We want a DC spindle motor for firms that rebuild lathes and milling machines. Their customers keep the machine and its DC drive cabinet, but the old motor is worn out. It needs a belt pulley in front, and a holding brake and tachogenerator behind. Plan on 1,000 a year at a middling price: cost matters, but a stopped machine costs the customer more. It must give 130 Nm steadily at 1,500 rpm and 210 Nm for 15 seconds. The cabinet supplies 440 V and 55 A to the armature (88 A peak, about 24 kW steady), 310 V and 3.1 A to the field, and 24 V to the brake. It expects 20 V per 1,000 rpm back. With the power off, the brake must hold 130 Nm.

It has to drop into the old place: IEC FF300 flange with a 250 mm spigot, and feet 132 mm below the shaft. The foot holes are 12 mm, 216 across and 500 along, the first pair 89 behind the flange. The shaft end is 42 x 110, and the 140 mm pulley takes eight SPZ belts pulling 4,000 N. Keep within 1,000 long, 310 wide and 365 high, and under 225 kg for the shop hoist. A remote fan brings 0.1 m³/s of air by duct to one side. Coolant gets splashed about, so IP23. Bearings should last 20,000 hours, and brushes must be changeable with the motor on the machine.

We wind and assemble motors and have our own machine shop; a foundry nearby casts for us. There is money for big press tools only where a part repeats by the hundred in each motor, and I don't want fitters matching parts by hand.

# The design

**1. What the numbers ask for**

- Shaft power is 130 Nm x 157 rad/s = 20.4 kW, from 440 V x 55 A = 24.2 kW. With 1 kW in the field, about 4.7 kW becomes heat.
- The belts pull 4,000 N at the pulley's middle, 70 mm in front of the flange face.
- The brake must hold 130 Nm by springs alone.
- Flange and feet locate the motor together, so both must be true to one axis.

**2. Air through the motor**

A closed body of this size has about 0.66 m² of side surface. At 15 W/m²K it would run several hundred kelvin hot, so the air must go through. The 0.1 m³/s warms by 4.7 kW / 121 W/K = 39 K.

Air enters beside the commutator, passes between the pole coils and through eight ducts in the rotor, and leaves through louvres at the drive end. The commutator gets the coolest air; the price is that brush dust travels through the windings, so a cleaning interval must still be set.

The louvres are 8 mm high in an 8 mm wall and rise inward at 30 degrees. Spray at 60 degrees from the vertical would need 9.2 mm of height to pass straight through. A rib beside each slot in the upper ledges keeps drips off the winding, and each shield has an 8 mm drain.

**3. A punched stator**

A solid yoke with bolted poles needs eight machined seats and eight poles to align. Eddy currents in it would also delay the interpole flux when the converter changes current. I punch yoke, four main poles and four interpoles as one sheet: 144 sheets of 2 mm make a 288 mm core, and 144,000 strokes a year pay for the die. The coils must then be wound in place, so a burnt coil means rewinding inside the stator.

The stack sits between two 25 mm steel end rings, tied by four 8 mm rods and a welded 3 mm jacket. Ring faces and spigot seats are cut after welding, true to the pole bore. A dowel in each ring clocks its shield, so the four soles lie in one plane without shimming.

**4. Armature and commutator**

- The rotor is 155 mm across and has 576 sheets of 0.5 mm electrical steel, since its flux alternates. The main gap is 1.5 mm.
- 31 slots hold 496 conductors in a wave winding. With 16 mWb a pole, torque is 4 x 496 x 0.016 / (2π x 2) = 2.53 Nm/A.
- 55 A gives 139 Nm in the gap, leaving 9 Nm for losses. At 1,500 rpm the back voltage is 397 V, leaving 43 V for windings and brushes.
- With 93 bars, 440 V spreads over 93/4 bars, or 19 V between neighbours. Two bars a slot would give 28 V and more risk of flashover; three a slot it is.

**5. Brushes that can be reached**

Four arms carry two 10 x 20 mm brushes each. Four brushes share 55 A: 13.8 A on 2 cm², or 6.9 A/cm². Constant-force springs press with 4.5 N through 16 mm of wear, and the pigtails plug on, so once its window is open a brush changes without a tool.

Fixed brushgear would need windows on all four sides, but the terminal box takes the top and the bed closes the bottom. The arms therefore sit on a rocker that turns 90 degrees and brings the upper and lower brushes to the two side windows. Two strap clamps, loosened from outside the rear wall, hold it. The main leads have slack loops for the turn.

**6. Shaft and bearings**

Bearing centres are 578.5 mm apart and the belt pull acts 102.5 mm outside the front one, which carries 4,000 x 681 / 578.5 = 4.7 kN. A 6309 ball bearing, rated at about 53 kN, would last (53/4.7)³ million turns, about 16,000 hours: too short. The roller bearing NU 309 of the same size, rated at about 110 kN, lasts some 400,000 hours in fatigue and lets the warm shaft grow. A sealed 6208 C3 at the rear locates the shaft; at about 1 kN it lasts 330,000 hours.

The C45 shaft has its highest bending stress at the front circlip groove, 42.5 mm across: 4,000 N x 90 mm / 7,536 mm³ = 48 MPa nominal bending. Even a notch factor of 4 makes that 192 MPa; C45 endures about 250 MPa. At 210 Nm the pulley key carries 10 kN on 78 x 3 mm, or 43 MPa.

**7. Holding brake**

Eight springs give 2,030 N. Two lined discs have four faces: 4 x 2,030 N x 55.6 mm x 0.33 = 149 Nm. One disc would need 3,540 N of springs for 130 Nm, and the magnet's pull, estimated at about 3,600 N, would leave no margin.

Three hollow screws set the 0.5 mm gap, guide the plates and take up 2.5 mm of lining wear. Feeler and spanner reach them through notches under a rubber ring. The square hub's key carries 9.9 kN on 17 x 3 mm, or 195 MPa, under C45's yield of about 305 MPa at rest; stops from speed are still to be worked out.

**8. Connections and lifting**

The terminal box sits over the brushgear, so leads rise straight through its floor. Armature and field have separate studs. An earth boss on the shield comes up into the box, so the earth path does not depend on a painted joint. Two thermistors watch a field coil and an interpole coil at the warm end. The brake has its own small box, joined to its coil by a short cable.

The M12 eye screws into a T-nut in the laminations. A lift of 2,000 N is 24 MPa on the thread, and the weld round the eye's seat carries none of it.

**Making it**

- Yoke and rotor sheets: progressive dies; the rotor's steel comes coated.
- Shields, bearing caps, brake housing and pulley: sand-cast iron, machined on their seats. Castings suit the cored air passages.
- Shaft: turned, with ground bearing seats.
- End rings: plasma cut and milled. Jacket: laser cut and bent.
- Commutator bars: drawn copper wedge strip, sawn and milled. The track is turned on the finished armature, from its bearing seats.
- Brush holders: investment-cast bronze with broached pockets.
- Boxes and lids: gravity die-cast aluminium with at least 2 degrees of draft. Rocker and terminal board: compression-moulded bakelite.
- Bought: bearings, seal, brushes and their springs, micanite, glands, tachogenerator, fasteners.

**Assembly and service**

1. Stack and weld the yoke, machine its ends, then insulate, wind and impregnate.
2. Build the commutator; press the core and then the commutator on the shaft; wind, band, turn and balance; fit the inner bearing caps and the bearings.
3. Fit the brushgear in the rear shield and bolt that to the yoke. A rolled card holds the brushes 2 mm off the track.
4. Slide the armature in from the front, draw out the card through a side window, and fit the front shield and cap.
5. Add brake, tachogenerator and terminal box.
6. Bed the brushes, set neutral, close the covers and fit the pulley.

The front bearing is greased through a nipple under the top cover.

**Check against the brief**

- 130 Nm at 1,500 rpm: 139 Nm in the gap by calculation; torque and heating to be tested.
- 210 Nm for 15 s: 88 A gives 222 Nm before saturation and losses; 9 Nm of losses leave 213 Nm, so 2% less flux misses it; to be tested. The teeth already run at about 1.9 T, there is no compensating winding, and each 20 A brush carries 22 A. Flux and speed at 88 A must be calculated first; if the flux falls short, the poles need that winding.
- Brake, 130 Nm: 149 Nm at the set gap; friction to be tested. If wear opens the gap by another 1 mm, torque falls to 130 Nm, so it must be reset before then; whether the magnet still lifts at that gap is to be calculated.
- Speed signal and brake supply: met by rating, 20 V at 1,000 rpm and 24 V.
- Field supply: 100 ohms at 107 °C take 3.1 A, but 75 ohms cold take 4.1 A; the buyer must say whether the cabinet allows it.
- Size: met, 908 x 277 x 328 mm over screw heads, covers and lid.
- Mass under 225 kg: estimated at 180 kg, but the pieces as drawn add up to about 200 kg; to be weighed.
- Flange, feet and shaft end: met, FF300, 132 mm high, foot holes 216 x 500 mm, end 42 x 110 mm.
- Belts: eight SPZ grooves, but 140 mm outside is 136 mm datum. If the old pulley's 140 mm is datum, ours must be 144 mm outside; to be asked.
- IP23: openings are 11 mm at most; spray to be tested.
- Air: the inlet's 53 cm² means 19 m/s; fan pressure to be tested.
- Bearings, 20,000 h: met in fatigue; grease life at the sealed rear bearing to be tested.
- Brushes changed on the machine: met, but the air duct must come off for the far window, and neutral must be set again after turning the rocker.
- Price: not costed; due before release.

design.py (build123d, millimetres) builds the pieces and their assembly, and ends with product, the parts list, where each made piece names the folder of its shop programs. Its other words: bodies: what moves as one, the first standing still; joins: how the copies of a body hold; joints: a tree, each at 0 in the pose drawn; after: joints that move first; holds_by: the pair that keeps a setting, or hand, or load; stops: copies that meet at the end of a range; springs: their two ends; cables: drawn only; order: each copy with the way it comes from, and how far; show: about six seconds of the product at work; stands: false if it is held, hung or bolted down; mounted: what a wall, door or bench holds; carries: the load of its use; yearly: how many are made in a year; spec: the ratings, loads, sizes and flows of such a product; drives: what moves each axis; tools: tool points with their payload. Part 1 of 4:

FILE: design.py
"""Four-pole DC spindle motor of frame 132, with flange, feet, belt pulley, holding brake and tachogenerator.

The shaft lies along x, and the flange face is x = 0. Round pieces are drawn along their own z, which on_axis() lays on the shaft.
An outline is a list of corners, (x, y) or (x, y, corner radius); a profile is the same in (radius, z).
"""

import math

from build123d import *


COARSE = {3: 0.5, 4: 0.7, 5: 0.8, 6: 1, 8: 1.25, 10: 1.5, 12: 1.75, 16: 2}
CLEAR = {3: 3.4, 4: 4.5, 5: 5.5, 6: 6.6, 8: 9, 10: 11, 12: 13.5, 16: 17}
UP, DOWN = (Align.CENTER, Align.CENTER, Align.MIN), (Align.CENTER, Align.CENTER, Align.MAX)
QUARTERS = (0, 90, 180, 270)
TIGHT, PLAY = 0.07, 0.06  # on the diameter of a pressed and of a slipped-in piece


def polar(radius, angle):
    return radius * math.cos(math.radians(angle)), radius * math.sin(math.radians(angle))


def circle_of(radius, count, first=0):
    return [polar(radius, first + 360 * k / count) for k in range(count)]


def swung(corners, angle):
    c, s = polar(1, angle)
    return [(x * c - y * s, x * s + y * c, *r) for x, y, *r in corners]


def four(x, y):
    return [(x, y), (-x, y), (-x, -y), (x, -y)]


def oblong(width, height, radius, x=0, y=0):
    return [(x + u, y + v, radius) for u, v in four(width / 2, height / 2)]


def both_sides(half):
    return half + [(x, -y, *r) for x, y, *r in reversed(half)]


def all_round(quarter):
    """The outline whose first quarter is given, symmetric about both axes."""
    return both_sides(quarter + [(-x, y, *r) for x, y, *r in reversed(quarter)])


def octagon(flat, bevel, radius):
    edge = bevel * math.sqrt(2) - flat
    return all_round([(flat, edge, radius), (edge, flat, radius)])


def chamfered(corners):
    """A profile or outline whose corners (radius, z, size) are cut off."""
    out = []
    for k, (r, z, *size) in enumerate(corners):
        for u, v, *_ in (corners[k - 1], corners[(k + 1) % len(corners)]) if size else ():
            share = size[0] / math.hypot(u - r, v - z)
            out.append((r + (u - r) * share, z + (v - z) * share))
        out += [] if size else [(r, z)]
    return out


# Body
AXIS_HEIGHT, HALF, BEVEL, BEVEL_RADIUS = 132, 130, 165, 22
DE_LENGTH, YOKE_LENGTH, NDE_LENGTH = 128, 338, 166
YOKE_FRONT = -DE_LENGTH
YOKE_REAR = YOKE_FRONT - YOKE_LENGTH
NDE_REAR = YOKE_REAR - NDE_LENGTH
BODY = octagon(HALF, BEVEL, BEVEL_RADIUS)
JACKET, BOSS_PLAY = 3, 0.4
END_RING, RING_STOCK, WELD_CHAMFER = 25, 3, 3  # the shields seat on the rings' outer faces, which keep their stock until the yoke is welded
CORE_LENGTH, CORE_REAR, CORE_FRONT = YOKE_LENGTH - 2 * END_RING, YOKE_REAR + END_RING, YOKE_FRONT - END_RING
CORE_MIDDLE = (CORE_REAR + CORE_FRONT) / 2
YOKE_SHEET = 2  # the yoke carries a steady flux, and is punched from plain pole sheet
ROTOR_SHEET = 0.5  # the armature's flux alternates, and its core is of coated electrical steel
YOKE_SHEETS, ROTOR_SHEETS = round(CORE_LENGTH / YOKE_SHEET), round(CORE_LENGTH / ROTOR_SHEET)
YOKE = octagon(HALF - JACKET, BEVEL - JACKET, BEVEL_RADIUS - JACKET)
SPIGOT, SPIGOT_BORE, SPIGOT_LENGTH, SPIGOT_SEAT = 244, 234, 4, 4.5  # between yoke and shields
CORNER = 106  # IEC FF300: the flange holes lie on a circle of 300, and the shield screws behind them
CORNERS = four(CORNER, CORNER)
SCREW_LAND, SCREW_SINK = 7, 17
ROD, ROD_HOLE, ROD_SINK, RODS = 8, 8.1, 5, four(117, 93)  # plug-welded below the face of both end rings while the stack is pressed on a mandrel
DOWEL, DOWEL_LENGTH, DOWEL_DEPTH, DOWEL_AT = 8, 20, 12, (90, 115)  # ISO 2338: one in each end ring clocks its shield, so that the four soles lie in one plane
DOWEL_HOLE = DOWEL_LENGTH - DOWEL_DEPTH + 1
NDE_DOWEL_AT = (-DOWEL_AT[0], DOWEL_AT[1])

# Poles
ROTOR, MAIN_GAP, INTERPOLE_GAP = 155, 1.5, 3
STATOR_BORE = ROTOR + 2 * MAIN_GAP
YOKE_INSIDE, YOKE_CORNER = 108, 136
POLE, POLE_ARC, SHOE_TIP, SHOE_BACK, SHOE_WIDTH = 60, 60, 5, 84, 70
INTERPOLE, INTERPOLE_SHOE, INTERPOLE_SHOE_HEIGHT = 12, 22, 5
INTERPOLE_FACE = ROTOR / 2 + INTERPOLE_GAP
PUNCH_RADIUS, SEAT_RADIUS = 2, 0.5
CHANNEL_MOUTH, CHANNEL, CHANNEL_FLOOR, CHANNEL_ROOF = 14, 24, 109, 118  # a DIN 650 T-slot behind each main pole, where no flux runs; the upper one carries the lifting eye
POLE_WRAP, POLE_FLANGE, CHEEK, CHEEK_RADIUS, FIELD_FLANGE_RADIUS = 0.5, 1, 6.5, 4.5, 40  # a pole's insulation: on its flanks, above and below the coil, and at its ends
FIELD_COIL, FIELD_FROM, FIELD_TO = 25, SHOE_BACK + POLE_FLANGE, YOKE_INSIDE - POLE_FLANGE
INTERPOLE_COIL, INTERPOLE_FROM, INTERPOLE_TO = 10, INTERPOLE_FACE + INTERPOLE_SHOE_HEIGHT + POLE_FLANGE, 130
POLE_WEDGE = (6, YOKE_CORNER - INTERPOLE_TO - POLE_FLANGE)
THERMISTOR, THERMISTOR_RADII = (7, 4, 3), {90: 96, 45: 108}  # under the first layer of the upper field coil and of an interpole coil, at the drive end, where the air is warmest
HALF_WINDOW = [
    (*polar(STATOR_BORE / 2 - 8, POLE_ARC / 2), PUNCH_RADIUS),
    (*polar(STATOR_BORE / 2 + SHOE_TIP, POLE_ARC / 2), PUNCH_RADIUS),
    (SHOE_BACK, SHOE_WIDTH / 2, PUNCH_RADIUS),
    (SHOE_BACK, POLE / 2, SEAT_RADIUS),
    (YOKE_INSIDE, POLE / 2, SEAT_RADIUS),
    (YOKE_INSIDE, YOKE_CORNER * math.sqrt(2) - YOKE_INSIDE, 10),
    *swung([(YOKE_CORNER, -INTERPOLE / 2, SEAT_RADIUS), (INTERPOLE_FACE + INTERPOLE_SHOE_HEIGHT, -INTERPOLE / 2, SEAT_RADIUS),
            (INTERPOLE_FACE + INTERPOLE_SHOE_HEIGHT, -INTERPOLE_SHOE / 2, PUNCH_RADIUS), (INTERPOLE_FACE, -INTERPOLE_SHOE / 2, PUNCH_RADIUS)], 45),
]
POLE_WINDOW = HALF_WINDOW + [(y, x, r) for x, y, r in reversed(HALF_WINDOW)]
HALF_CHANNEL = [(HALF + 20, CHANNEL_MOUTH / 2, 3), (CHANNEL_ROOF, CHANNEL_MOUTH / 2, SEAT_RADIUS), (CHANNEL_ROOF, CHANNEL / 2, SEAT_RADIUS), (CHANNEL_FLOOR, CHANNEL / 2, PUNCH_RADIUS)]
POLE_CHANNEL = both_sides(HALF_CHANNEL)
RING_OPENING = octagon(YOKE_INSIDE, YOKE_CORNER, 10)

# Lifting eye and data plates
EYE_X, EYE_TURN, EYE_THREAD, EYE_OUTSIDE, EYE_INSIDE, EYE_HEIGHT = -310, 7, 12, 54, 30, 53  # DIN 580 M12
BOSS, BOSS_SHEET = 44, 4
BOSS_TOP = HALF - JACKET + BOSS_SHEET
T_NUT, T_NUT_NECK, T_NUT_HEIGHT = 22, 13.6, 8  # DIN 508 M12 x 14: its foot and its neck are equally high
PLATE_X, PLATE_LENGTH, PLATE_SHEET, RIVET, RIVET_HOLE = -167, 74, 0.8, 2, 2.4
RATING_WIDTH, RATING_YS, RATING_HOLES = 37, (70, 20), four(32, 14)
TAG_WIDTH, TAG_Y, TAG_HOLES = 14, -15, [(32, 0), (-32, 0)]
RIVETS = [(PLATE_X + u, y + v) for y in RATING_YS for u, v in RATING_HOLES] + [(PLATE_X + u, TAG_Y + v) for u, v in TAG_HOLES]

# End shields
WALL, FLAT_WALL, STOCK, CAST_FILLET, CORE_FILLET = 7, 8, 3, 4, 2.5
CAST_EDGE = 2
DRAIN, DRAIN_Z = 8, -75  # in the floor of each shield
FOOT_INSIDE, FOOT_HEIGHT, FOOT_SPAN, FOOT_HOLE, FOOT_RADIUS = 76, 16, 216, 12, 12  # IEC 132
FOOT_HOLES = [(0, FOOT_SPAN / 2), (0, -FOOT_SPAN / 2)]
DE_FOOT_Z, DE_FOOT_END = -89, -58  # these feet are slotted toward the flange, so that a bolt slides in upright under the louvres
NDE_FOOT_Z, NDE_FOOT_END = -123, -90
FLANGE, FLANGE_RADIUS, FLANGE_HOLE, FLANGE_SPIGOT, FLANGE_SPIGOT_LENGTH = 15, 18, 18.5, 250, 5  # IEC FF300
DE_COLLAR, DE_TOP, DE_SIDE, DE_NOTCH = 15, 80, 87, 22
DE_DISH, DE_DISH_FLOOR, DE_WEB, DE_HUB, DE_HUB_END = 226, 140, 8, 130, -48
DE_CAP_SEAT, DE_ROOM_END = -14, -12
DISH_PROFILE = [(0, DE_CAP_SEAT + STOCK), (DE_DISH_FLOOR / 2, DE_CAP_SEAT + STOCK), (DE_DISH / 2, 0), (DE_DISH / 2 + 0.3, FLANGE_SPIGOT_LENGTH + STOCK), (0, FLANGE_SPIGOT_LENGTH + STOCK)]
DE_COVER_Z = -63
LOUVRES, LOUVRE_PITCH, LOUVRE_WIDTH, LOUVRE_LENGTH, LOUVRE_Z = 10, 16.5, 8, 84, -68
LOUVRE_YS = [LOUVRE_PITCH * (k - (LOUVRES - 1) / 2) for k in range(LOUVRES)]
LOUVRE_SLOPE = 30  # they rise inward, so that spray at 60 degrees finds no straight way in
LEDGE_SLOT, LEDGE_SLOT_X = 11, 113
DRIP_RIB, DRIP_RIB_X = (5, 24), 104.5  # under each ledge slot, between it and the winding
NDE_COLLAR, NDE_TOP, NDE_SIDE, NDE_NOTCH = 18, 84, 78, 18
NDE_COVER_Z = -66
NDE_WALL, NDE_PAD, NDE_PAD_FACE, NDE_HUB, NDE_HUB_END, NDE_SHOULDER = 8, 184, -150, 112, -134, 70
NDE_RECESS, NDE_RECESS_DEPTH, NDE_CAP_SINK, EARTH_Z = 120, 3.5, 11, -143
SCREW_PAD, SCREW_PAD_DEPTH, COVER_TAP = 20, 20, 16  # behind each cover screw
COVER, COVER_RADIUS, COVER_SHEET, COVER_HOLES = (106, 158), 8, 2, four(45, 70)
CREASES, CREASE_HEIGHT = [(15, 0), (38, 59), (0, 23), (-38, 59), (-15, 0), (-38, -59), (0, -23), (38, -59)], 5
WINDOW, WINDOW_RADIUS = (70, 116), 10
FOAM, GASKET, STOP, GASKET_PLAY = 3, 2, 12, 0.2  # self-adhesive closed-cell foam, drawn free; cast pads at the screws stop it a third thinner
GRILLE_SLOTS = [(0, 11 * (k - 4.5)) for k in range(10)]
GRILLE_SLOT = (68, 8)

# Bearings and their caps
DE_BEARING, DE_BEARING_X = (45, 100, 25), -45  # NU 309
NDE_BEARING, NDE_BEARING_X = (40, 80, 18), -620  # 6208
DE_CAP_HOLES, NDE_CAP_HOLES = circle_of(57, 4, 45), circle_of(48, 4, 45)
CAP, DE_CAP, CAP_GAP = 10, 14, 0.5
GREASE_DUCT, GREASE_RADIUS, NIPPLE, NIPPLE_TAP = 5, 39, 6, 8  # grease enters the inner cap under the top cover, crosses the rollers, and drops out of the outer cap
GREASE_GROOVE, GREASE_GROOVE_WIDTH, GREASE_GROOVE_ZS = 58, 2, (-5, -11)  # full of grease, they seal the gap to the shaft
SEAL = (45, 62, 7)  # DIN 3760
OUTER_CAP_SPIGOT = DE_CAP_SEAT - DE_BEARING_X - DE_BEARING[2]
OUTER_CAP_PROFILE = chamfered([
    (SEAL[1] / 2, CAP, 0.5), (DE_HUB / 2, CAP, 1), (DE_HUB / 2, 0, 0.5), ((DE_BEARING[1] - PLAY) / 2, 0), ((DE_BEARING[1] - PLAY) / 2, -OUTER_CAP_SPIGOT, 0.5),
    (DE_BEARING[1] / 2 - 7, -OUTER_CAP_SPIGOT), (DE_BEARING[1] / 2 - 7, 0), (SEAL[0] / 2 + 1, 0), (SEAL[0] / 2 + 1, CAP - SEAL[2]), (SEAL[1] / 2, CAP - SEAL[2])])


def inner_cap_profile(outside, bearing, spigot, bore, thickness):
    seat, land = (bearing - PLAY) / 2, bearing / 2 - 5
    return chamfered([(bore / 2, 0, 0.5), (bore / 2, -thickness, 0.5), (outside / 2, -thickness, 1), (outside / 2, 0, 0.5), (seat, 0), (seat, spigot, 0.5), (land, spigot), (land, 0)])


DE_CAP_X, NDE_CAP_X = DE_HUB_END - CAP_GAP, YOKE_REAR + NDE_HUB_END + CAP_GAP
DE_CAP_PROFILE = inner_cap_profile(DE_HUB, DE_BEARING[1], DE_BEARING_X - DE_CAP_X, 54.5, DE_CAP)
NDE_CAP_PROFILE = inner_cap_profile(NDE_HUB - 2, NDE_BEARING[1], NDE_CAP_X - NDE_BEARING_X - NDE_BEARING[2], 49, CAP)

# Armature
CORE_BORE, COMMUTATOR_BORE = 56, 54
SLOTS, TOOTH, SLOT_FLOOR, SLOT_TOP, SLOT_MOUTH = 31, 5.6, 55, 74.5, 3.2
SLOT_PITCH = 360 / SLOTS
SKEW = SLOT_PITCH


def flank(x, inset=0):
    """A point on a slot's side, or so far inside it; the teeth between the slots are parallel."""
    c, s = polar(1, SLOT_PITCH / 2)
    return x, (TOOTH / 2 + inset - x * s) / c


SLOT_BREAK = 0.3  # on each corner of the slot punch
SLOT = chamfered(both_sides([(*flank(SLOT_FLOOR), SLOT_BREAK), (*flank(SLOT_TOP), SLOT_BREAK), (SLOT_TOP, -SLOT_MOUTH / 2, SLOT_BREAK), (ROTOR / 2 + 2, -SLOT_MOUTH / 2)]))
SLOT_PLAY, LINER, LINER_OUT, WEDGE_FROM = 0.2, 0.3, 8, 72
DUCT, DUCT_RADIUS, DUCT_ANGLES = 12, 42, range(0, 360, 45)
DUCTS = [polar(DUCT_RADIUS, angle) for angle in DUCT_ANGLES]
CORE_DUCT = chamfered(both_sides([(DUCT_RADIUS - DUCT / 2, 1 - DUCT / 2, 1.5), (DUCT_RADIUS + DUCT / 2, -1 - DUCT / 2, 1.5)]))  # a trapezium behind each hole of the pressure rings
PRESSURE_RING, PRESSURE_DISC, PRESSURE_RIM, PRESSURE_LENGTH = 106, 12, 4, 32
DE_PRESSURE_BORE, DE_PRESSURE_SEAT = 58, PRESSURE_DISC - 0.5  # the drive end's ring passes clear over the core's knurl to a step of its own, which ends short of the laminations


def pressure_profile(bore):
    return chamfered([
        (bore / 2, 0, 0.5), (PRESSURE_RING / 2, 0, 0.5), (PRESSURE_RING / 2, PRESSURE_LENGTH, 1), (PRESSURE_RING / 2 - PRESSURE_RIM, PRESSURE_LENGTH, 0.5),
        (PRESSURE_RING / 2 - PRESSURE_RIM, PRESSURE_DISC), (bore / 2, PRESSURE_DISC, 0.5)])


PRESSURE_PROFILE, DE_PRESSURE_PROFILE = pressure_profile(CORE_BORE), pressure_profile(DE_PRESSURE_BORE)
RING_WRAP, RING_WRAP_LENGTH = 1, PRESSURE_LENGTH + 5  # between each pressure ring and the end winding that lies on it
OVERHANG, OVERHANG_FROM, OVERHANG_BORE, OVERHANG_RADIUS = 48, 10, PRESSURE_RING + 2 * RING_WRAP, 71.8
BAND, BAND_WIDTH, FRONT_BAND, REAR_BAND = 3, 20, 24, 15
VENT, VENT_FROM, VENT_TO = 4, 37, 45  # between the bundles of leads at the risers, where the air enters the core's ducts
BALANCE_DISC, BALANCE_WIDTH, BALANCE_HOLES, DE_BALANCE_X = 108, 8, circle_of(44, 8), -100
BALANCE_PROFILE = chamfered([(COMMUTATOR_BORE / 2, 0, 0.5), (BALANCE_DISC / 2, 0, 0.5), (BALANCE_DISC / 2, BALANCE_WIDTH, 0.5), (COMMUTATOR_BORE / 2, BALANCE_WIDTH, 0.5)])

# Commutator
BARS, MICA, COMMUTATOR, BAR_LENGTH, BAR_ROOT, RISER, RISER_RADIUS, UNDERCUT = 3 * SLOTS, 0.8, 116, 64, 39, 10, 70, 1
COMMUTATOR_X = CORE_REAR - OVERHANG - BAR_LENGTH
VEE_TOP, VEE_MOUTH, VEE_ANGLE, VEE_RADIUS = 49, 40, 30, 1.25
VEE_SLOPE = math.tan(math.radians(VEE_ANGLE))
VEE_DEPTH = (VEE_TOP - VEE_MOUTH) / VEE_SLOPE
FACET = 0.1  # a bar's dovetails are cut square to one flank, and stand so much higher at the other
SKIM, SKIM_TO, LEAD_IN = 0.4, BAR_LENGTH - RISER - 2, 1  # the track is turned on the wound armature, from its bearing seats
SLIT, SLIT_DEPTH, SLIT_WALL = 1.6, 5, 1  # in each riser, for the flattened ends of two coils
SLEEVE, SLEEVE_THREAD, SLEEVE_PITCH, SLEEVE_COLLAR, SLEEVE_END = 66, 65, 2, 6, -23
MICA_TUBE = SLEEVE + 2
CONE, CONE_TIP, CONE_SKIRT, CONE_DRAFT, CONE_LIP = 1.7, 10.5, 8, 0.16, -0.5  # lip and tube leave 7 of creepage between a bar's toe and the steel
V_TIP, V_FACE, V_BACK, V_RING = 7.5, -2, -8, 94
CONE_UNDER = VEE_MOUTH + FACET / 2
CONE_OVER = CONE_UNDER + CONE / math.cos(math.radians(VEE_ANGLE))
CONE_PROFILE = [
    (CONE_UNDER + CONE_LIP * VEE_SLOPE, CONE_LIP), (MICA_TUBE / 2, CONE_LIP), (MICA_TUBE / 2, V_FACE), (CONE_OVER + V_FACE * VEE_SLOPE, V_FACE),
    (CONE_OVER + V_TIP * VEE_SLOPE, V_TIP), (VEE_TOP - CONE, V_TIP), (VEE_TOP - CONE + CONE_DRAFT, -CONE_SKIRT),
    (VEE_TOP - CONE_DRAFT, -CONE_SKIRT), (VEE_TOP, CONE_TIP), (CONE_UNDER + CONE_TIP * VEE_SLOPE, CONE_TIP)]
MICA_TUBE_PLAY = 0.1
SLEEVE_SEAT = BAR_LENGTH - V_BACK
V_RING_PROFILE = chamfered([
    (SLEEVE / 2, V_BACK, 0.5), (V_RING / 2, V_BACK, 0.5), (V_RING / 2, V_TIP), (CONE_OVER + V_TIP * VEE_SLOPE, V_TIP),
    (CONE_OVER + V_FACE * VEE_SLOPE, V_FACE), (SLEEVE / 2, V_FACE, 0.5)])
SLEEVE_RELIEF = (62, V_BACK + 1, V_BACK - 3)
SLEEVE_PROFILE = chamfered([
    (COMMUTATOR_BORE / 2, SLEEVE_END, 0.5), (SLEEVE_THREAD / 2, SLEEVE_END, 1.5), (SLEEVE_THREAD / 2, SLEEVE_RELIEF[1]), ((SLEEVE - PLAY) / 2, SLEEVE_RELIEF[1]),
    ((SLEEVE - PLAY) / 2, SLEEVE_SEAT), (SLEEVE / 2 + 4, SLEEVE_SEAT), (SLEEVE / 2 + 4, SLEEVE_SEAT + SLEEVE_COLLAR, 0.5), (COMMUTATOR_BORE / 2, SLEEVE_SEAT + SLEEVE_COLLAR, 0.3)])


def bar_outline(top):
    """A bar or separator seen from the side: along the shaft, and out from its axis."""
    return [(0, BAR_ROOT), (BAR_LENGTH, BAR_ROOT), (BAR_LENGTH, VEE_MOUTH), (BAR_LENGTH - VEE_DEPTH, VEE_TOP, VEE_RADIUS), (BAR_LENGTH, VEE_TOP), (BAR_LENGTH, RISER_RADIUS),
            (BAR_LENGTH - RISER, RISER_RADIUS), (BAR_LENGTH - RISER, top, VEE_RADIUS), (0, top), (0, VEE_TOP), (VEE_DEPTH, VEE_TOP, VEE_RADIUS), (0, VEE_MOUTH)]


BAR_OUTLINE, MICA_OUTLINE = bar_outline(COMMUTATOR / 2 + SKIM), bar_outline(COMMUTATOR / 2 - UNDERCUT)
TRACK = [(COMMUTATOR / 2 - LEAD_IN, 0), (COMMUTATOR / 2, LEAD_IN), (COMMUTATOR / 2, SKIM_TO - 2 * SKIM), (COMMUTATOR / 2 + 2 * SKIM, SKIM_TO)]
BAR_SECTION = [(BAR_ROOT, 0), (RISER_RADIUS, 0), *((r, r * math.tan(2 * math.pi / BARS) - MICA) for r in (RISER_RADIUS, BAR_ROOT))]

# Brushgear: x runs round the commutator, y out from its axis
BRUSH, BRUSH_TOP, BRUSH_ZS, BRUSH_X = (10, 20), 90, (-11.5, 11.5), -527
BRUSH_LIFT = 2  # off the track, while the armature goes in
HOLDER_WIDTH, HOLDER_LENGTH, HOLDER_FROM, HOLDER_TOP, POCKET_PLAY = 18, 52, 61, 82, 0.1
ARM, ARM_AT, ARM_LENGTH, ARM_X, ARM_TAP = 12, (22, 70), 95, -596, 13
ARM_TOP = ARM_AT[1] + ARM / 2
ARM_LUG_ZS, HOLDER_SCREWS, SHELF_END = (22, 36), [(ARM_AT[0] + 1, z) for z in BRUSH_ZS], 30
# A constant-force spring lies coiled on the middle of each brush, and follows it 16 down the pocket with 4.5 N; its clip straddles the pocket's wall.
SCROLL, SCROLL_BORE, SCROLL_WIDTH, SCROLL_STRIP, CLIP, CLIP_BARB, CLIP_RECESS = 9.8, 8.8, 12, 0.1, 0.5, 0.8, 0.7
CLIP_SEAT = -(BRUSH[0] + POCKET_PLAY) / 2 - CLIP_RECESS
TAB_X, TAB_BOSS, TAB_Y = 13.5, 8, HOLDER_TOP + 2  # the pigtails plug onto a twin blade of their own
BLADE, BLADE_REACH, RECEPTACLE, RECEPTACLE_FROM = (6.3, 0.8), 14, (7.6, 3, 14), 6  # DIN 46244 and 46247
ROCKER, ROCKER_PLATE, ROCKER_BOSS, ROCKER_HEIGHT, ROCKER_SOCKET, ROCKER_SINK, ROCKER_PLAY = 186, 8, 26, 24, 4, 12, 0.4
ROCKER_X = YOKE_REAR + NDE_PAD_FACE
ROCKER_SWING, ROCKER_LUG = (-8, 90), 107  # a little either way finds neutral; a quarter turn brings the upper and lower brushes to the side windows
CLAMP_NOSE, CLAMP_SCREW, CLAMP_HEEL, CLAMP_END, CLAMP_WIDTH, CLAMP_STRAP = 88, 99, 104, 110, 30, 6  # two straps press the rocker's rim on the shield, and are drawn from outside
CLAMP_BODY, CLAMP_RELIEF = 94, 2  # from the rocker's rim outward a strap is deep enough for the full torque of its screws, and only its heel meets the shield
CLAMP_ANGLES, CLAMP_HOLES, CLAMP_PAD, CLAMP_DROP, CLAMP_SINK = (0, 180), [(CLAMP_SCREW, 8), (CLAMP_SCREW, -8)], 36, 1, 7
ROCKER_SCREWS = [place for angle in CLAMP_ANGLES for place in swung(CLAMP_HOLES, angle)]
DRAFT = 2

# Brake
BRAKE, BRAKE_LEAN, HOUSING_LENGTH = 180, 14, 39
BRAKE_BOLT_RADIUS, BRAKE_BOLT_ANGLES = 75, (49, 169, 289)
BRAKE_BOLTS = [polar(BRAKE_BOLT_RADIUS, angle) for angle in BRAKE_BOLT_ANGLES]
NDE_BRAKE_HOLES = swung(BRAKE_BOLTS, -BRAKE_LEAN)
BOLT_WASHER, BOLT_WASHER_SHEET = 21, 4  # DIN 7349: the bolts end short of the rocker when the linings are worn
HOUSING_FLOOR, HOUSING_ROOM, HOUSING_BORE, HOUSING_WALL, HOUSING_COLLAR = 6, 170, 66, 177, 4
HOUSING_PROFILE = chamfered([
    (HOUSING_BORE / 2, NDE_RECESS_DEPTH - 0.5, 0.5), ((NDE_RECESS - PLAY) / 2, NDE_RECESS_DEPTH - 0.5, 0.5), ((NDE_RECESS - PLAY) / 2, 0), (BRAKE / 2, 0, 1),
    (BRAKE / 2, -HOUSING_COLLAR), (HOUSING_WALL / 2, -HOUSING_COLLAR), (HOUSING_WALL / 2, -HOUSING_LENGTH, 0.5), (HOUSING_ROOM / 2, -HOUSING_LENGTH, 0.5),
    (HOUSING_ROOM / 2, -HOUSING_FLOOR), (HOUSING_BORE / 2, -HOUSING_FLOOR)])
GAUGE_NOTCH, GAUGE_NOTCH_Z = 44, -16  # at each guide, for feeler and spanner
DUST_LIP, DUST_GRIP = 2.5, 0.3  # a ring covers the notches, and a bead keeps it in its groove
DUST_GROOVE = (HOUSING_WALL - 1.5, -HOUSING_COLLAR - 4, -HOUSING_COLLAR)
DUST_PROFILE = [
    (HOUSING_WALL / 2, DUST_GROOVE[1]), (DUST_GROOVE[0] / 2, DUST_GROOVE[1]), (DUST_GROOVE[0] / 2, -HOUSING_COLLAR), (BRAKE / 2, -HOUSING_COLLAR),
    (BRAKE / 2 - DUST_GRIP, -HOUSING_LENGTH - DUST_LIP, 3), (HOUSING_ROOM / 2 - DUST_GRIP, -HOUSING_LENGTH - DUST_LIP),
    (HOUSING_ROOM / 2 - DUST_GRIP, -HOUSING_LENGTH), (HOUSING_WALL / 2 - DUST_GRIP, -HOUSING_LENGTH)]
DISC, DISC_SHEET, LINING, LINING_BORE = 130, 3.5, 2, 90  # two discs: 4 faces x 2030 N x 55.6 x 0.33 give 149 N m
LINED_DISC = DISC_SHEET + 2 * LINING
CENTRE_PLATE, CENTRE_PLATE_BORE = HOUSING_ROOM - 1, 80  # between the discs and as thick as they
BRAKE_PLATE, BRAKE_PLATE_BORE, BRAKE_PLATE_SHEET, BRAKE_GAP = 162, 56, 10, 0.5
# The guides are hollow screws in the magnet. They hold plate and springs captive, and screwed further in they take up the linings' wear
GUIDE, GUIDE_PITCH, GUIDE_BORE, GUIDE_PLAY, GUIDE_ENGAGED, GUIDE_ACROSS, GUIDE_HEX, WEAR = 14, 1, 8.5, 0.5, 8, 16, 4, 2.5
GUIDE_LENGTH = 2 * LINED_DISC + DISC_SHEET + BRAKE_PLATE_SHEET + BRAKE_GAP
GUIDE_HEX_Z, GUIDE_TAP = BRAKE_GAP + BRAKE_PLATE_SHEET + WEAR + 0.3, GUIDE_ENGAGED + WEAR + 1.5 * GUIDE_PITCH
GUIDE_PROFILE = chamfered([(GUIDE_BORE / 2, -GUIDE_ENGAGED), (GUIDE / 2, -GUIDE_ENGAGED, 0.6), (GUIDE / 2, GUIDE_LENGTH, 0.6), (GUIDE_BORE / 2, GUIDE_LENGTH)])
FRICTION_X = NDE_REAR - HOUSING_FLOOR
DISC_XS = [FRICTION_X - LINED_DISC, FRICTION_X - 2 * LINED_DISC - DISC_SHEET]
MAGNET_X = FRICTION_X - GUIDE_LENGTH
MAGNET_LENGTH, MAGNET_WAIST, MAGNET_WAIST_Z, MAGNET_RIM, MAGNET_SPIGOT_LENGTH = 50, 166, -16, 172, 10
MAGNET_BORE, MAGNET_PLAY, TACHO_SPIGOT, TACHO_SPIGOT_LENGTH = 40, 0.15, 72, 2
MAGNET_SPIGOT = chamfered([(MAGNET_BORE / 2, 0), ((HOUSING_ROOM - MAGNET_PLAY) / 2, 0, 0.5), ((HOUSING_ROOM - MAGNET_PLAY) / 2, -MAGNET_SPIGOT_LENGTH)])[1:]
MAGNET_OUTSIDE = [(MAGNET_WAIST / 2, MAGNET_WAIST_Z, 14), (MAGNET_RIM / 2, -MAGNET_LENGTH, 3)]
MAGNET_PROFILE = [
    (MAGNET_BORE / 2, -MAGNET_LENGTH + TACHO_SPIGOT_LENGTH + 0.5), (MAGNET_BORE / 2, -0.5), (MAGNET_BORE / 2 + 0.5, 0), *MAGNET_SPIGOT, *MAGNET_OUTSIDE,
    (TACHO_SPIGOT / 2, -MAGNET_LENGTH), (TACHO_SPIGOT / 2, -MAGNET_LENGTH + TACHO_SPIGOT_LENGTH + 0.5)]
COIL_GROOVE, COIL_DEPTH, COIL_HEIGHT = (44, 63), 30, 28
SPRING, SPRING_WIRE, SPRING_COILS, SPRING_FREE, SPRING_POCKET, SPRING_DEPTH, SPRINGS = 12, 2.2, 8, 37.5, 12.5, 29, circle_of(35, 8)
PEDESTAL_SLOT, MAGNET_TAP = 30.4, 11
LEAD_ANGLE, LEAD_Z = 124, -37
LEAD_THREAD, LEAD_PITCH, LEAD_TAP, LEAD_SEAT, LEAD_SPOT, LEAD_RADIUS = 10, 1, 10, 83.5, 16, 57
LEAD_HOLE = LEAD_THREAD - LEAD_PITCH
HUB, HUB_RADIUS, HUB_BORE, HUB_LENGTH, HUB_X, HUB_PLAY, HUB_KEY = 42, 8, 30, 28, -662, 0.4, (8, 7, 25, 4)  # DIN 6885 key: width, height, length, depth in the shaft
PEDESTAL, PEDESTAL_FOOT, PEDESTAL_Z, PEDESTAL_HOLES = (30, 45, 16), 80, -25, [(0, 14), (0, -14)]

# Tachogenerator
TACHO_X = MAGNET_X - MAGNET_LENGTH
TACHO, TACHO_LENGTH, TACHO_COVER, TACHO_LEAN, PLUG_Z, PLUG_SEAT = 100, 53, 8, -5, -33, 53
PLUG = (21, 28, 29)  # EN 175301-803 form B
PLUG_BASE = (28, 32, 5)
TACHO_BORE, TACHO_SHAFT, TACHO_SEAT_X, TACHO_HUB = 62, 16, -722, 40
TACHO_OUTLINE, TACHO_COVER_HOLES = oblong(TACHO, TACHO, 30), circle_of(TACHO / 2, 4, 45)
LABEL, LABEL_Z = (24, 34, 0.3), -35
TACHO_HOLES, TACHO_SCREW_SEAT = circle_of(43, 3, 30), -47

# Shaft: each step's diameter and where it ends, from the pulley back
SHAFT_END, SHAFT_END_LENGTH, END_KEY, END_KEY_X = 42, 110, (12, 8, 90, 5), 55  # IEC 42 k6 x 110, key DIN 6885
BEARING_FIT, NUT_THREAD, NUT_PITCH = 0.01, NDE_BEARING[0], 1.5
BEARING_NUT, COMMUTATOR_NUT = (58, 11, 50), (85, 14, 79)  # KMK 8 and KMK 13: outside, height, face
SHAFT_STEPS = [
    (SHAFT_END, 0), (DE_BEARING[0] + BEARING_FIT, DE_BEARING_X), (COMMUTATOR_BORE + TIGHT, DE_BALANCE_X), (64, CORE_FRONT + PRESSURE_DISC),
    (DE_PRESSURE_BORE + TIGHT, CORE_FRONT + PRESSURE_DISC - DE_PRESSURE_SEAT),
    (CORE_BORE + TIGHT, COMMUTATOR_X + SLEEVE_SEAT + SLEEVE_COLLAR), (COMMUTATOR_BORE + TIGHT, -588), (48, NDE_BEARING_X + NDE_BEARING[2]),
    (NDE_BEARING[0] + BEARING_FIT, NDE_BEARING_X), (NUT_THREAD, NDE_BEARING_X - BEARING_NUT[1] - 1), (36, HUB_X + HUB_LENGTH), (HUB_BORE, HUB_X - 5), (26, TACHO_SEAT_X), (TACHO_SHAFT, TACHO_SEAT_X - TACHO_HUB + 1)]
SHAFT_TAIL = SHAFT_STEPS[-1][1]
DE_CLIP, HUB_CLIP = (42.5, 1.85), (28.6, 1.6)  # DIN 471 grooves
SHAFT_GROOVES = [(DE_CLIP[0], DE_BEARING_X + DE_BEARING[2], DE_CLIP[1]), (37.6, NDE_BEARING_X - 1, 3), (HUB_CLIP[0], HUB_X - HUB_CLIP[1], HUB_CLIP[1])]
SHAFT_CENTRES = ((16, 36, 19), (6, 16, 8))  # DIN 332 D: thread, its depth, and the mouth of the 60 degree cone


def shaft_profile(steps):
    corners, start, before = [(0, SHAFT_END_LENGTH)], SHAFT_END_LENGTH, 0
    for (d, end), (after, _) in zip(steps, steps[1:] + [(0, 0)]):
        for z, other in ((start, before), (end, after)):
            corners.append((d / 2, z, 1 if d - other > 3.5 else 0.5) if d - other > 1 else (d / 2, z))
        start, before = end, d
    return chamfered(corners + [(0, SHAFT_TAIL)])


# Pulley for eight SPZ belts, ISO 4183
PULLEY, PULLEY_FROM, PULLEY_TO, PULLEY_HUB, PULLEY_RECESS, PULLEY_SEAT = 140, 20, 120, 70, 110, SHAFT_END_LENGTH - 0.2  # the end washer bottoms on the shaft, so that the narrow shoulder carries no preload
GROOVE_PITCH, GROOVE_TOP, GROOVE_DEPTH, GROOVE_ANGLE = 12, 9.7, 11, 38
GROOVE_FLOOR = GROOVE_TOP - 2 * GROOVE_DEPTH * math.tan(math.radians(GROOVE_ANGLE / 2))
GROOVE_ZS = [PULLEY_FROM + 8 + GROOVE_PITCH * k for k in range(8)]
PULLEY_PROFILE = chamfered([
    (SHAFT_END / 2, 0, 0.5), (PULLEY_HUB / 2, 0, 1), (PULLEY_HUB / 2, PULLEY_FROM), (PULLEY / 2, PULLEY_FROM, 0.5), (PULLEY / 2, PULLEY_TO, 0.5),
    (PULLEY_RECESS / 2, PULLEY_TO, 1), (PULLEY_RECESS / 2, PULLEY_SEAT), (SHAFT_END / 2, PULLEY_SEAT, 0.5)])
END_WASHER, END_WASHER_SHEET = 60, 6
KEYWAY_PLAY = 0.3

# Terminal box and brake box: x along the shaft, z up from their floors
BOX_X, BOX, BOX_HEIGHT, BOX_RADIUS, BOX_SCREWS, LID = -544, (164, 164), 54, 7, four(75, 75), 8
BOX_FLOOR, BOX_WALLS, BOX_POST = 5, (4, 8), 16  # walls: along y, and those that carry glands
BOX_FEET, BOX_WINDOW = four(52, 58), oblong(40, 96, 8, x=35)
BOX_GLANDS = [(32, -25, 30, 43), (16, 30, 20, 24)]  # thread, x, z, spot face
BOX_STRIP_AT = (66, 0)
EARTH_AT, EARTH_BOSS, EARTH_HOLE, EARTH_TAP = (-60, 25), (16, 11), 18, 12  # a boss of the shield comes up through the floor, and the supply's earth is screwed to its bare top
BOARD_AT, BOARD, BOARD_HEIGHT, BOARD_FEET, BOARD_SOCKET = (-28, -1), (30, 138, 6), 18, [(0, 61), (0, -61)], 13
STUDS = {"B2": (-39, 8), "A1": (-13, 8), "F2": (13, 4), "F1": (39, 4)}  # y and thread
LEAD, THIN, PAIR, SENSE = 6, 2.5, 2, 1.5  # sleeved leads of 10, 1.5, 0.75 and 0.5 mm2
SADDLE, SADDLE_HEIGHT, SADDLE_PLACES = (12, 12, 2), 12, [(-13, HALF - FLAT_WALL, -570), (109, NDE_SIDE - WALL, -555)]  # they hold the fixed ends of the rocker's two slack leads
RISE, SENSE_PLACES = 34, [(46, -7), (46, 7)]  # where the leads come up through the box gasket
LEAD_HOLES = [((RISE, BOARD_AT[1] + y), LEAD if thread == 8 else THIN) for y, thread in STUDS.values()] + [(place, SENSE) for place in SENSE_PLACES]
SMALL_X, SMALL, SMALL_HEIGHT, SMALL_RADIUS, SMALL_SCREWS, SMALL_LID = -683, (62, 94), 28, 5, four(26, 42), 6.5
SMALL_FLOOR, SMALL_WALLS, SMALL_POST = 5, (6, 6), 10
SMALL_GLAND, SMALL_GLAND_Z, SMALL_SPOT, SMALL_STRIP_AT = 16, 15, 23, (0, 0)  # the three holes in the small box's floor lie over the pedestal, which is bedded in sealant
SMALL_FEET = [(MAGNET_X + PEDESTAL_Z - SMALL_X + x, y) for x, y in PEDESTAL_HOLES]
SPOT, SMALL_SINK = 2, 1  # a gland's seat lies so far inside the rim
POWER_GLAND, SIGNAL_GLAND = (32, 36, 34, 19), (16, 19, 33, 8)  # thread, across flats, length, cable
BOX_TAP, SMALL_TAP, GLAND_PITCH = 14, 9, 1.5
STRIP = (16, 22, 12)
BRAKE_CABLE, TIE = 6, (4, 1)
ACROSS = {4: 7, 6: 10, 8: 13, 16: 24}
NUT_HEIGHT, LUG, WASHER = {4: 3.2, 8: 6.8}, 1.1, 1.6
LOCK, LOCK_OUTSIDE = {4: 0.5, 5: 0.6, 6: 0.7, 8: 0.8, 16: 1.3}, {4: 7, 5: 9, 6: 10, 8: 13, 16: 24}  # serrated safety washers, drawn flat


def corner_arc(before, corner, after):
    """Where a corner's rounding begins and ends, and its radius, which is negative if it turns right."""
    here, radius = Vector(corner[:2]), corner[2] if len(corner) == 3 else 0
    back, on = (Vector(before[:2]) - here).normalized(), (Vector(after[:2]) - here).normalized()
    reach = radius and radius / math.tan(math.radians(back.get_angle(on)) / 2)
    return here + back * reach, here + on * reach, math.copysign(radius, on.cross(back).Z)


def corner_arcs(corners):
    return [corner_arc(*three) for three in zip(corners[-1:] + corners, corners, corners[1:] + corners[:1])]


def outline(corners, plane=Plane.XY):
    arcs = corner_arcs(corners)
    with BuildLine() as edge:
        for (start, end, radius), (following, *_) in zip(arcs, arcs[1:] + arcs[:1]):
            if radius:
                RadiusArc(start, end, -radius)
            if (following - end).length > 1e-6:
                Line(end, following)
    face = Face(edge.wire())
    return plane * (face if face.normal_at().Z > 0 else -face)


def section(profile):
    return outline(profile, Plane.XZ)


def level(z):
    return Plane.XY.offset(z)


def wall(angle, z=0, out=HALF):
    """A flat of the body, its x along the shaft: 90 is the top, 0 the far side."""
    return Plane((*polar(out, angle), z), x_dir=(0, 0, 1), z_dir=(*polar(1, angle), 0))


def holes(plane, places, diameter, depth):
    with Locations(*(plane * Pos(*place) for place in places)):
        Cylinder(diameter / 2, depth, align=DOWN, mode=Mode.SUBTRACT)


def tap_drill(thread):
    return round(thread - COARSE[thread], 1)


def tapped(plane, places, thread, depth):
    """Blind tapped holes, drilled three pitches deeper."""
    holes(plane, places, thread, depth)
    holes(plane, places, tap_drill(thread), depth + 3 * COARSE[thread])


def ring(bore, outside, z0, z1):
    return [(bore / 2, z0), (outside / 2, z0), (outside / 2, z1), (bore / 2, z1)]


def revolved(profile):
    with BuildPart() as piece:
        revolve(section(profile))
    return piece.part


def flat_piece(corners, thickness, places=(), diameter=0, opening=None):
    with BuildPart() as piece:
        extrude(outline(corners), thickness)
        if places:
            holes(level(thickness), places, diameter, thickness)
        if opening:
            extrude(outline(opening), thickness, mode=Mode.SUBTRACT)
    return piece.part


# Stator

def make_yoke_lamination():
    edge, window, channel = outline(YOKE), outline(POLE_WINDOW), outline(POLE_CHANNEL)
    with BuildPart() as sheet:
        with BuildSketch():
            add(edge)
            Circle(STATOR_BORE / 2, mode=Mode.SUBTRACT)
            with Locations(*RODS):
                Circle(ROD_HOLE / 2, mode=Mode.SUBTRACT)
            with PolarLocations(0, 4):
                add([window, channel], mode=Mode.SUBTRACT)
        extrude(amount=YOKE_SHEET)
    return sheet.part


def make_end_ring():
    with BuildPart() as end:
        extrude(outline(YOKE), END_RING)
        chamfer(end.edges().group_by(Axis.Z)[-1], WELD_CHAMFER)
        extrude(outline(RING_OPENING), END_RING, mode=Mode.SUBTRACT)
        revolve(section([(0, END_RING - SPIGOT_SEAT), (SPIGOT / 2, END_RING - SPIGOT_SEAT), (SPIGOT / 2, END_RING - 0.5), (SPIGOT / 2 + 0.5, END_RING), (0, END_RING)]), mode=Mode.SUBTRACT)
        holes(level(END_RING), CORNERS, 10, END_RING)
        holes(level(END_RING), RODS, ROD_HOLE, END_RING)
        holes(level(END_RING), [DOWEL_AT], DOWEL, DOWEL_DEPTH + 1)
    return end.part


def make_stack_rod():
    return revolved([(0, ROD_SINK), (ROD / 2, ROD_SINK), (ROD / 2, YOKE_LENGTH - ROD_SINK), (0, YOKE_LENGTH - ROD_SINK)])


def make_shield_dowel():
    return revolved(chamfered([(0, 0), (DOWEL / 2, 0, 0.5), (DOWEL / 2, DOWEL_LENGTH, 0.5), (0, DOWEL_LENGTH)]))


def jacket(side=0):
    """A quarter of the jacket; the upper ones, on side 1 or -1, carry the eye and the plates."""
    quarter = [(HALF, 0), *BODY[:2], (0, HALF), (0, HALF - JACKET), *YOKE[1::-1], (HALF - JACKET, 0)]
    with BuildPart() as shell:
        extrude(outline([(x * (side or 1), y, *r) for x, y, *r in quarter]), YOKE_LENGTH)
        if side:
            top = wall(90, -YOKE_REAR)
            holes(top, [(EYE_X, 0)], BOSS + BOSS_PLAY, JACKET)
            holes(top, [(x, y) for x, y in RIVETS if y * side > 0], RIVET, JACKET)
    return shell.part


def make_far_jacket():
    return jacket(1)


def make_near_jacket():
    return jacket(-1)


def make_lower_jacket():
    return jacket()


def make_eye_boss():
    return revolved(ring(CLEAR[EYE_THREAD], BOSS, 0, BOSS_SHEET))


def make_eye_nut():
    with BuildPart() as nut:
        Box(T_NUT, T_NUT, T_NUT_HEIGHT, align=DOWN)
        chamfer(nut.edges().filter_by(Axis.X).group_by(Axis.Z)[0], 1.6)
        Box(T_NUT, T_NUT_NECK, T_NUT_HEIGHT, align=UP)
        holes(level(T_NUT_HEIGHT), [(0, 0)], EYE_THREAD, 2 * T_NUT_HEIGHT)
    return nut.part


def make_eye_bolt():
    tube = (EYE_OUTSIDE - EYE_INSIDE) / 4
    with BuildPart() as eye:
        revolve(section([(0, -20.5), (EYE_THREAD / 2, -20.5), (EYE_THREAD / 2, 0), (EYE_INSIDE / 2, 0), (EYE_INSIDE / 2, 4, 2), (8, 10), (0, 10)]))
        with Locations((0, 0, EYE_HEIGHT - EYE_OUTSIDE / 2)):
            Torus(EYE_INSIDE / 2 + tube, tube, rotation=(90, 0, 90))
        revolve(section(ring(EYE_THREAD, EYE_OUTSIDE, -2, 0)), mode=Mode.SUBTRACT)
    return eye.part


def round_the_pole(pole, build=0, radius=None):
    """The outline of an insulated pole, or of so much winding on it."""
    return oblong(CORE_LENGTH + 2 * (CHEEK + build), pole + 2 * (POLE_WRAP + build), radius or CHEEK_RADIUS + build)


def pole_liner(pole, build, inner, outer, flange_radius=None):
    """The wrap, both flanges and both end cheeks are drawn as one solid, simplified. The pole points along z, and x runs to the drive end."""
    low, high = inner - POLE_FLANGE, outer + POLE_FLANGE
    iron = [(pole, low - 1), (pole, low), (pole / 2, low, SEAT_RADIUS), (pole / 2, high, SEAT_RADIUS), (pole, high), (pole, high + 1)]
    with BuildPart() as liner:
        extrude(outline(round_the_pole(pole), level(inner)), outer - inner)
        for z in (low, outer):
            extrude(outline(round_the_pole(pole, build, flange_radius), level(z)), POLE_FLANGE)
        extrude(outline(iron + [(-y, z, *r) for y, z, *r in reversed(iron)], Plane.YZ), CORE_LENGTH / 2, both=True, mode=Mode.SUBTRACT)
        with Locations((CORE_LENGTH / 2 + CHEEK - THERMISTOR[2] / 2, 0, low)):
            Box(THERMISTOR[2], THERMISTOR[1], outer - low, align=UP, mode=Mode.SUBTRACT)
    return liner.part


def make_field_pole_liner():
    return pole_liner(POLE, FIELD_COIL, FIELD_FROM, FIELD_TO, FIELD_FLANGE_RADIUS)


def make_interpole_liner():
    return pole_liner(INTERPOLE, INTERPOLE_COIL, INTERPOLE_FROM, INTERPOLE_TO)


def pole_coil(pole, build, inner, outer):
    with BuildPart() as coil:
        extrude(outline(round_the_pole(pole, build), level(inner)), outer - inner)
        fillet(coil.edges().filter_by(Axis.Z, reverse=True), build / 4)
        extrude(outline(round_the_pole(pole), level(inner)), outer - inner, mode=Mode.SUBTRACT)
    return coil.part


def make_field_coil():
    return pole_coil(POLE, FIELD_COIL, FIELD_FROM, FIELD_TO)


def make_interpole_coil():
    return pole_coil(INTERPOLE, INTERPOLE_COIL, INTERPOLE_FROM, INTERPOLE_TO)


def make_interpole_wedge():
    return flat_piece(four(CORE_LENGTH / 2, POLE_WEDGE[0] / 2), POLE_WEDGE[1])


def make_thermistor():
    return flat_piece(oblong(*THERMISTOR[:2], 1.5), THERMISTOR[2])


def make_rating_plate():
    return flat_piece(oblong(PLATE_LENGTH, RATING_WIDTH, 1.5), PLATE_SHEET, RATING_HOLES, RIVET_HOLE)


def make_tag_plate():
    return flat_piece(oblong(PLATE_LENGTH, TAG_WIDTH, 1.5), PLATE_SHEET, TAG_HOLES, RIVET_HOLE)


def make_drive_rivet():
    return revolved([(0, -3), (RIVET / 2, -3), (RIVET / 2, 0), (1.8, 0), (1.8, 1.3, 1.1), (0, 1.3)])


# End shields

def cross(half, top, side, notch):
    return all_round([(half, side), (top, side, notch), (top, half)])

def room(top, side, notch):
    inside = HALF - FLAT_WALL
    return all_round([(inside, side - WALL, 3), (top - WALL, side - WALL, notch + WALL), (top - WALL, inside, 3)])


def roots(body, top, side, z):
    """The edges at z along which the four corner notches meet a flange."""
    return [edge for edge in body.edges().filter_by_position(Axis.Z, z, z) if top - 0.1 < abs(edge.center().X) < top + 0.1 or side - 0.1 < abs(edge.center().Y) < side + 0.1
            or (edge.geom_type == GeomType.CIRCLE and edge.center().length < CORNER * math.sqrt(2))]


def feet(z0, z1, sole):
    """Two feet from z0 to z1, where their outer corners are round."""
    for way in (1, -1):
        pad = [(z0, way * FOOT_INSIDE), (z1, way * FOOT_INSIDE), (z1, way * HALF, FOOT_RADIUS), (z0, way * HALF)]
        extrude(outline(pad, wall(90, out=-sole)), sole - AXIS_HEIGHT + FOOT_HEIGHT)


def screw_pads(plane):
    holes(plane, COVER_HOLES, SCREW_PAD, SCREW_PAD_DEPTH)


def gasket_stops(plane, places):
    with Locations(*(plane * Pos(*place) for place in places)):
        Cylinder(STOP / 2, GASKET, align=UP)


def spigot_profile(face, way):
    return chamfered([(SPIGOT_BORE / 2, face), ((SPIGOT - PLAY) / 2, face), ((SPIGOT - PLAY) / 2, face + way * SPIGOT_LENGTH, 0.5), (SPIGOT_BORE / 2, face + way * SPIGOT_LENGTH)])


def de_body(stock=0):
    """The outside of the drive end shield; its ends and soles carry this much machining stock."""
    with BuildPart() as body:
        extrude(outline(oblong(2 * HALF, 2 * HALF, FLANGE_RADIUS), level(stock)), -FLANGE - stock)
        extrude(outline(cross(HALF, DE_TOP, DE_SIDE, DE_NOTCH)), -DE_LENGTH)
        extrude(outline(BODY, level(-DE_LENGTH - stock)), DE_COLLAR + stock)
        feet(-DE_LENGTH - stock, DE_FOOT_END, AXIS_HEIGHT + stock)
        fillet(roots(body.part, DE_TOP, DE_SIDE, -FLANGE), CAST_FILLET)
        fillet([edge for edge in body.edges().filter_by(Axis.Z) if math.dist((abs(edge.center().X), abs(edge.center().Y)), (HALF, DE_SIDE)) < 0.1], CAST_EDGE)
        with BuildSketch(wall(270, DE_FOOT_Z, AXIS_HEIGHT + stock)):
            for _, y in FOOT_HOLES:
                SlotCenterPoint((DE_FOOT_END - DE_FOOT_Z, y), (0, y), FOOT_HOLE)
        extrude(amount=-FOOT_HEIGHT - stock, mode=Mode.SUBTRACT)
        gasket_stops(wall(90, DE_COVER_Z), COVER_HOLES)
    return body.part


def de_room(stock=0):
    """The cored air space inside the drive end shield, with its window and louvres."""
    with BuildPart() as air:
        extrude(outline(room(DE_TOP, DE_SIDE, DE_NOTCH), level(DE_COLLAR - DE_LENGTH)), DE_LENGTH - DE_COLLAR + DE_ROOM_END)
        fillet(air.edges().filter_by(Axis.Z, reverse=True), CORE_FILLET)
        screw_pads(wall(90, DE_COVER_Z))
        for x in (DRIP_RIB_X, -DRIP_RIB_X):
            extrude(outline(oblong(DRIP_RIB[0], DRIP_RIB[1] + WALL, 2, x, DE_SIDE - (DRIP_RIB[1] + WALL) / 2)), DE_COLLAR - DE_LENGTH, mode=Mode.SUBTRACT)
        revolve(section([(0, 0), (DE_DISH / 2 + 2, 0), (DE_DISH / 2 + 2, DE_ROOM_END), (DE_HUB / 2, DE_CAP_SEAT - DE_WEB, 5), (DE_HUB / 2, DE_HUB_END - stock), (0, DE_HUB_END - stock)]), mode=Mode.SUBTRACT)
        with Locations(level(DE_COLLAR - DE_LENGTH)):
            Cylinder(SPIGOT_BORE / 2, DE_COLLAR + SPIGOT_LENGTH + stock, align=DOWN)
        extrude(outline(oblong(*WINDOW, WINDOW_RADIUS), wall(90, DE_COVER_Z)), -SCREW_PAD_DEPTH)
        run, rise = polar(1, LOUVRE_SLOPE)
        for angle, side in ((0, 1), (180, -1)):
            with BuildSketch(wall(angle, LOUVRE_Z)):
                with Locations(*((0, y + side * FLAT_WALL / 2 * rise / run) for y in LOUVRE_YS)):
                    SlotOverall(LOUVRE_LENGTH, LOUVRE_WIDTH)
            extrude(amount=(FLAT_WALL + 2) / run, dir=(-side * run, rise, 0))
        with BuildSketch(wall(90, LOUVRE_Z, DE_SIDE)):
            with Locations((0, LEDGE_SLOT_X), (0, -LEDGE_SLOT_X)):
                SlotOverall(LOUVRE_LENGTH, LEDGE_SLOT)
        extrude(amount=-WALL - 2)
    return air.part


def make_de_shield():
    seat, spigot = DE_BEARING[1] / 2, (FLANGE_SPIGOT - PLAY / 2) / 2
    with BuildPart() as shield:
        add(de_body())
        revolve(section(chamfered([(0, 0), (spigot, 0), (spigot, FLANGE_SPIGOT_LENGTH, 0.5), (0, FLANGE_SPIGOT_LENGTH)])))
        revolve(section(spigot_profile(-DE_LENGTH, -1)))
        revolve(section(DISH_PROFILE), mode=Mode.SUBTRACT)
        add(de_room(), mode=Mode.SUBTRACT)
        holes(Plane.XY, [(0, 0)], DE_DISH_FLOOR, -DE_CAP_SEAT)
        revolve(section([(0, 0), (seat, 0), (seat, DE_HUB_END + 1), (seat + 1, DE_HUB_END), (0, DE_HUB_END)]), mode=Mode.SUBTRACT)
        holes(level(DE_CAP_SEAT), DE_CAP_HOLES, CLEAR[6], DE_CAP_SEAT - DE_HUB_END)
        holes(Plane.XY, CORNERS, FLANGE_HOLE, FLANGE + CAST_FILLET)
        holes(level(DE_COLLAR - DE_LENGTH), CORNERS, SCREW_SINK, DE_COLLAR - SCREW_LAND)
        holes(level(DE_COLLAR - DE_LENGTH), CORNERS, CLEAR[10], DE_COLLAR)
        holes(level(DOWEL_HOLE - DE_LENGTH), [DOWEL_AT], DOWEL, DOWEL_HOLE)
        tapped(wall(90, DE_COVER_Z, HALF + GASKET), COVER_HOLES, 6, COVER_TAP)
        holes(wall(270), [(DRAIN_Z, 0)], DRAIN, FLAT_WALL)
    return shield.part


BOX_SEAT = wall(90, BOX_X - YOKE_REAR)
EARTH_SEAT = BOX_SEAT.offset(GASKET + EARTH_BOSS[1])


def nde_body(stock=0):
    """The outside of the commutator shield; its ends and soles carry this much machining stock, and its earth boss 2 at most."""
    with BuildPart() as body:
        extrude(outline(BODY, level(stock)), -NDE_COLLAR - stock)
        extrude(outline(cross(HALF, NDE_TOP, NDE_SIDE, NDE_NOTCH)), -NDE_LENGTH - stock)
        fillet(roots(body.part, NDE_TOP, NDE_SIDE, -NDE_COLLAR), CAST_FILLET)
        feet(-NDE_LENGTH - stock, NDE_FOOT_END, AXIS_HEIGHT + stock)
        for angle in (0, 180):
            gasket_stops(wall(angle, NDE_COVER_Z), COVER_HOLES)
        gasket_stops(BOX_SEAT, BOX_FEET)
        with Locations(BOX_SEAT * Pos(*EARTH_AT)):
            Cylinder(EARTH_BOSS[0] / 2, GASKET + EARTH_BOSS[1] + min(stock, 2), align=UP)
    return body.part


def nde_room(stock=0):
    """The cored air space inside the commutator shield, with its windows."""
    floor = NDE_WALL - NDE_LENGTH
    with BuildPart() as air:
        extrude(outline(room(NDE_TOP, NDE_SIDE, NDE_NOTCH), level(floor)), -floor - NDE_COLLAR)
        fillet(air.edges().filter_by(Axis.Z, reverse=True), CORE_FILLET)
        for angle in (0, 180):
            screw_pads(wall(angle, NDE_COVER_Z))
        revolve(section([(0, floor), (NDE_PAD / 2 + 8, floor), (NDE_PAD / 2 - stock, NDE_PAD_FACE + stock), (NDE_HUB / 2 + stock, NDE_PAD_FACE + stock),
                         (NDE_HUB / 2 + stock, NDE_HUB_END + stock), (0, NDE_HUB_END + stock)]), mode=Mode.SUBTRACT)
        extrude(outline(four(HALF, CLAMP_PAD / 2), level(floor)), NDE_PAD_FACE - CLAMP_DROP - floor, mode=Mode.SUBTRACT)
        with Locations(level(-NDE_COLLAR)):
            Cylinder(SPIGOT_BORE / 2, NDE_COLLAR + SPIGOT_LENGTH + stock, align=UP)
        for angle in (0, 180):
            extrude(outline(oblong(*WINDOW, WINDOW_RADIUS), wall(angle, NDE_COVER_Z)), -SCREW_PAD_DEPTH)
        extrude(outline(BOX_WINDOW, BOX_SEAT), -SCREW_PAD_DEPTH)
    return air.part


def make_nde_shield():
    rear = Plane((0, 0, -NDE_LENGTH), x_dir=(1, 0, 0), z_dir=(0, 0, -1))
    shoulder, seat = NDE_BEARING_X - YOKE_REAR, NDE_BEARING[1] / 2
    with BuildPart() as shield:
        add(nde_body())
        revolve(section(spigot_profile(0, 1)))
        add(nde_room(), mode=Mode.SUBTRACT)
        revolve(section([(0, NDE_HUB_END), (seat + 1, NDE_HUB_END), (seat, NDE_HUB_END - 1), (seat, shoulder), (NDE_SHOULDER / 2, shoulder), (NDE_SHOULDER / 2, NDE_RECESS_DEPTH - NDE_LENGTH),
                         (NDE_RECESS / 2, NDE_RECESS_DEPTH - NDE_LENGTH), (NDE_RECESS / 2, -NDE_LENGTH), (0, -NDE_LENGTH)]), mode=Mode.SUBTRACT)
        holes(level(NDE_HUB_END), NDE_CAP_HOLES, CLEAR[6], NDE_LENGTH)
        holes(rear, NDE_CAP_HOLES, NDE_CAP_SINK, NDE_LENGTH + shoulder)
        holes(level(NDE_PAD_FACE), NDE_BRAKE_HOLES, 8, NDE_LENGTH)
        holes(level(NDE_PAD_FACE), ROCKER_SCREWS, CLEAR[6], NDE_LENGTH)
        holes(rear, ROCKER_SCREWS, NDE_CAP_SINK, CLAMP_SINK)
        holes(Plane.XY, [NDE_DOWEL_AT], DOWEL, DOWEL_HOLE)
        holes(Plane.XY, CORNERS, CLEAR[10], NDE_COLLAR)
        holes(level(-SCREW_LAND), CORNERS, SCREW_SINK, NDE_COLLAR + CAST_FILLET - SCREW_LAND)
        for angle in (0, 180):
            tapped(wall(angle, NDE_COVER_Z, HALF + GASKET), COVER_HOLES, 6, COVER_TAP)
        holes(wall(0), [(EARTH_Z, 0)], 6, FLAT_WALL)
        holes(BOX_SEAT.offset(GASKET), BOX_FEET, 6, GASKET + FLAT_WALL)
        tapped(EARTH_SEAT, [EARTH_AT], 6, EARTH_TAP)
        holes(wall(270), [(DRAIN_Z, 0)], DRAIN, FLAT_WALL)
        holes(wall(270, NDE_FOOT_Z, AXIS_HEIGHT), FOOT_HOLES, FOOT_HOLE, FOOT_HEIGHT)
    return shield.part


def crown(z):
    """The two crossed ridges that stiffen a cover."""
    with BuildPart() as facets:
        loft([outline(CREASES, level(z)), outline([(x / 20, y / 20) for x, y in CREASES], level(z + CREASE_HEIGHT))], ruled=True)
    return facets.part
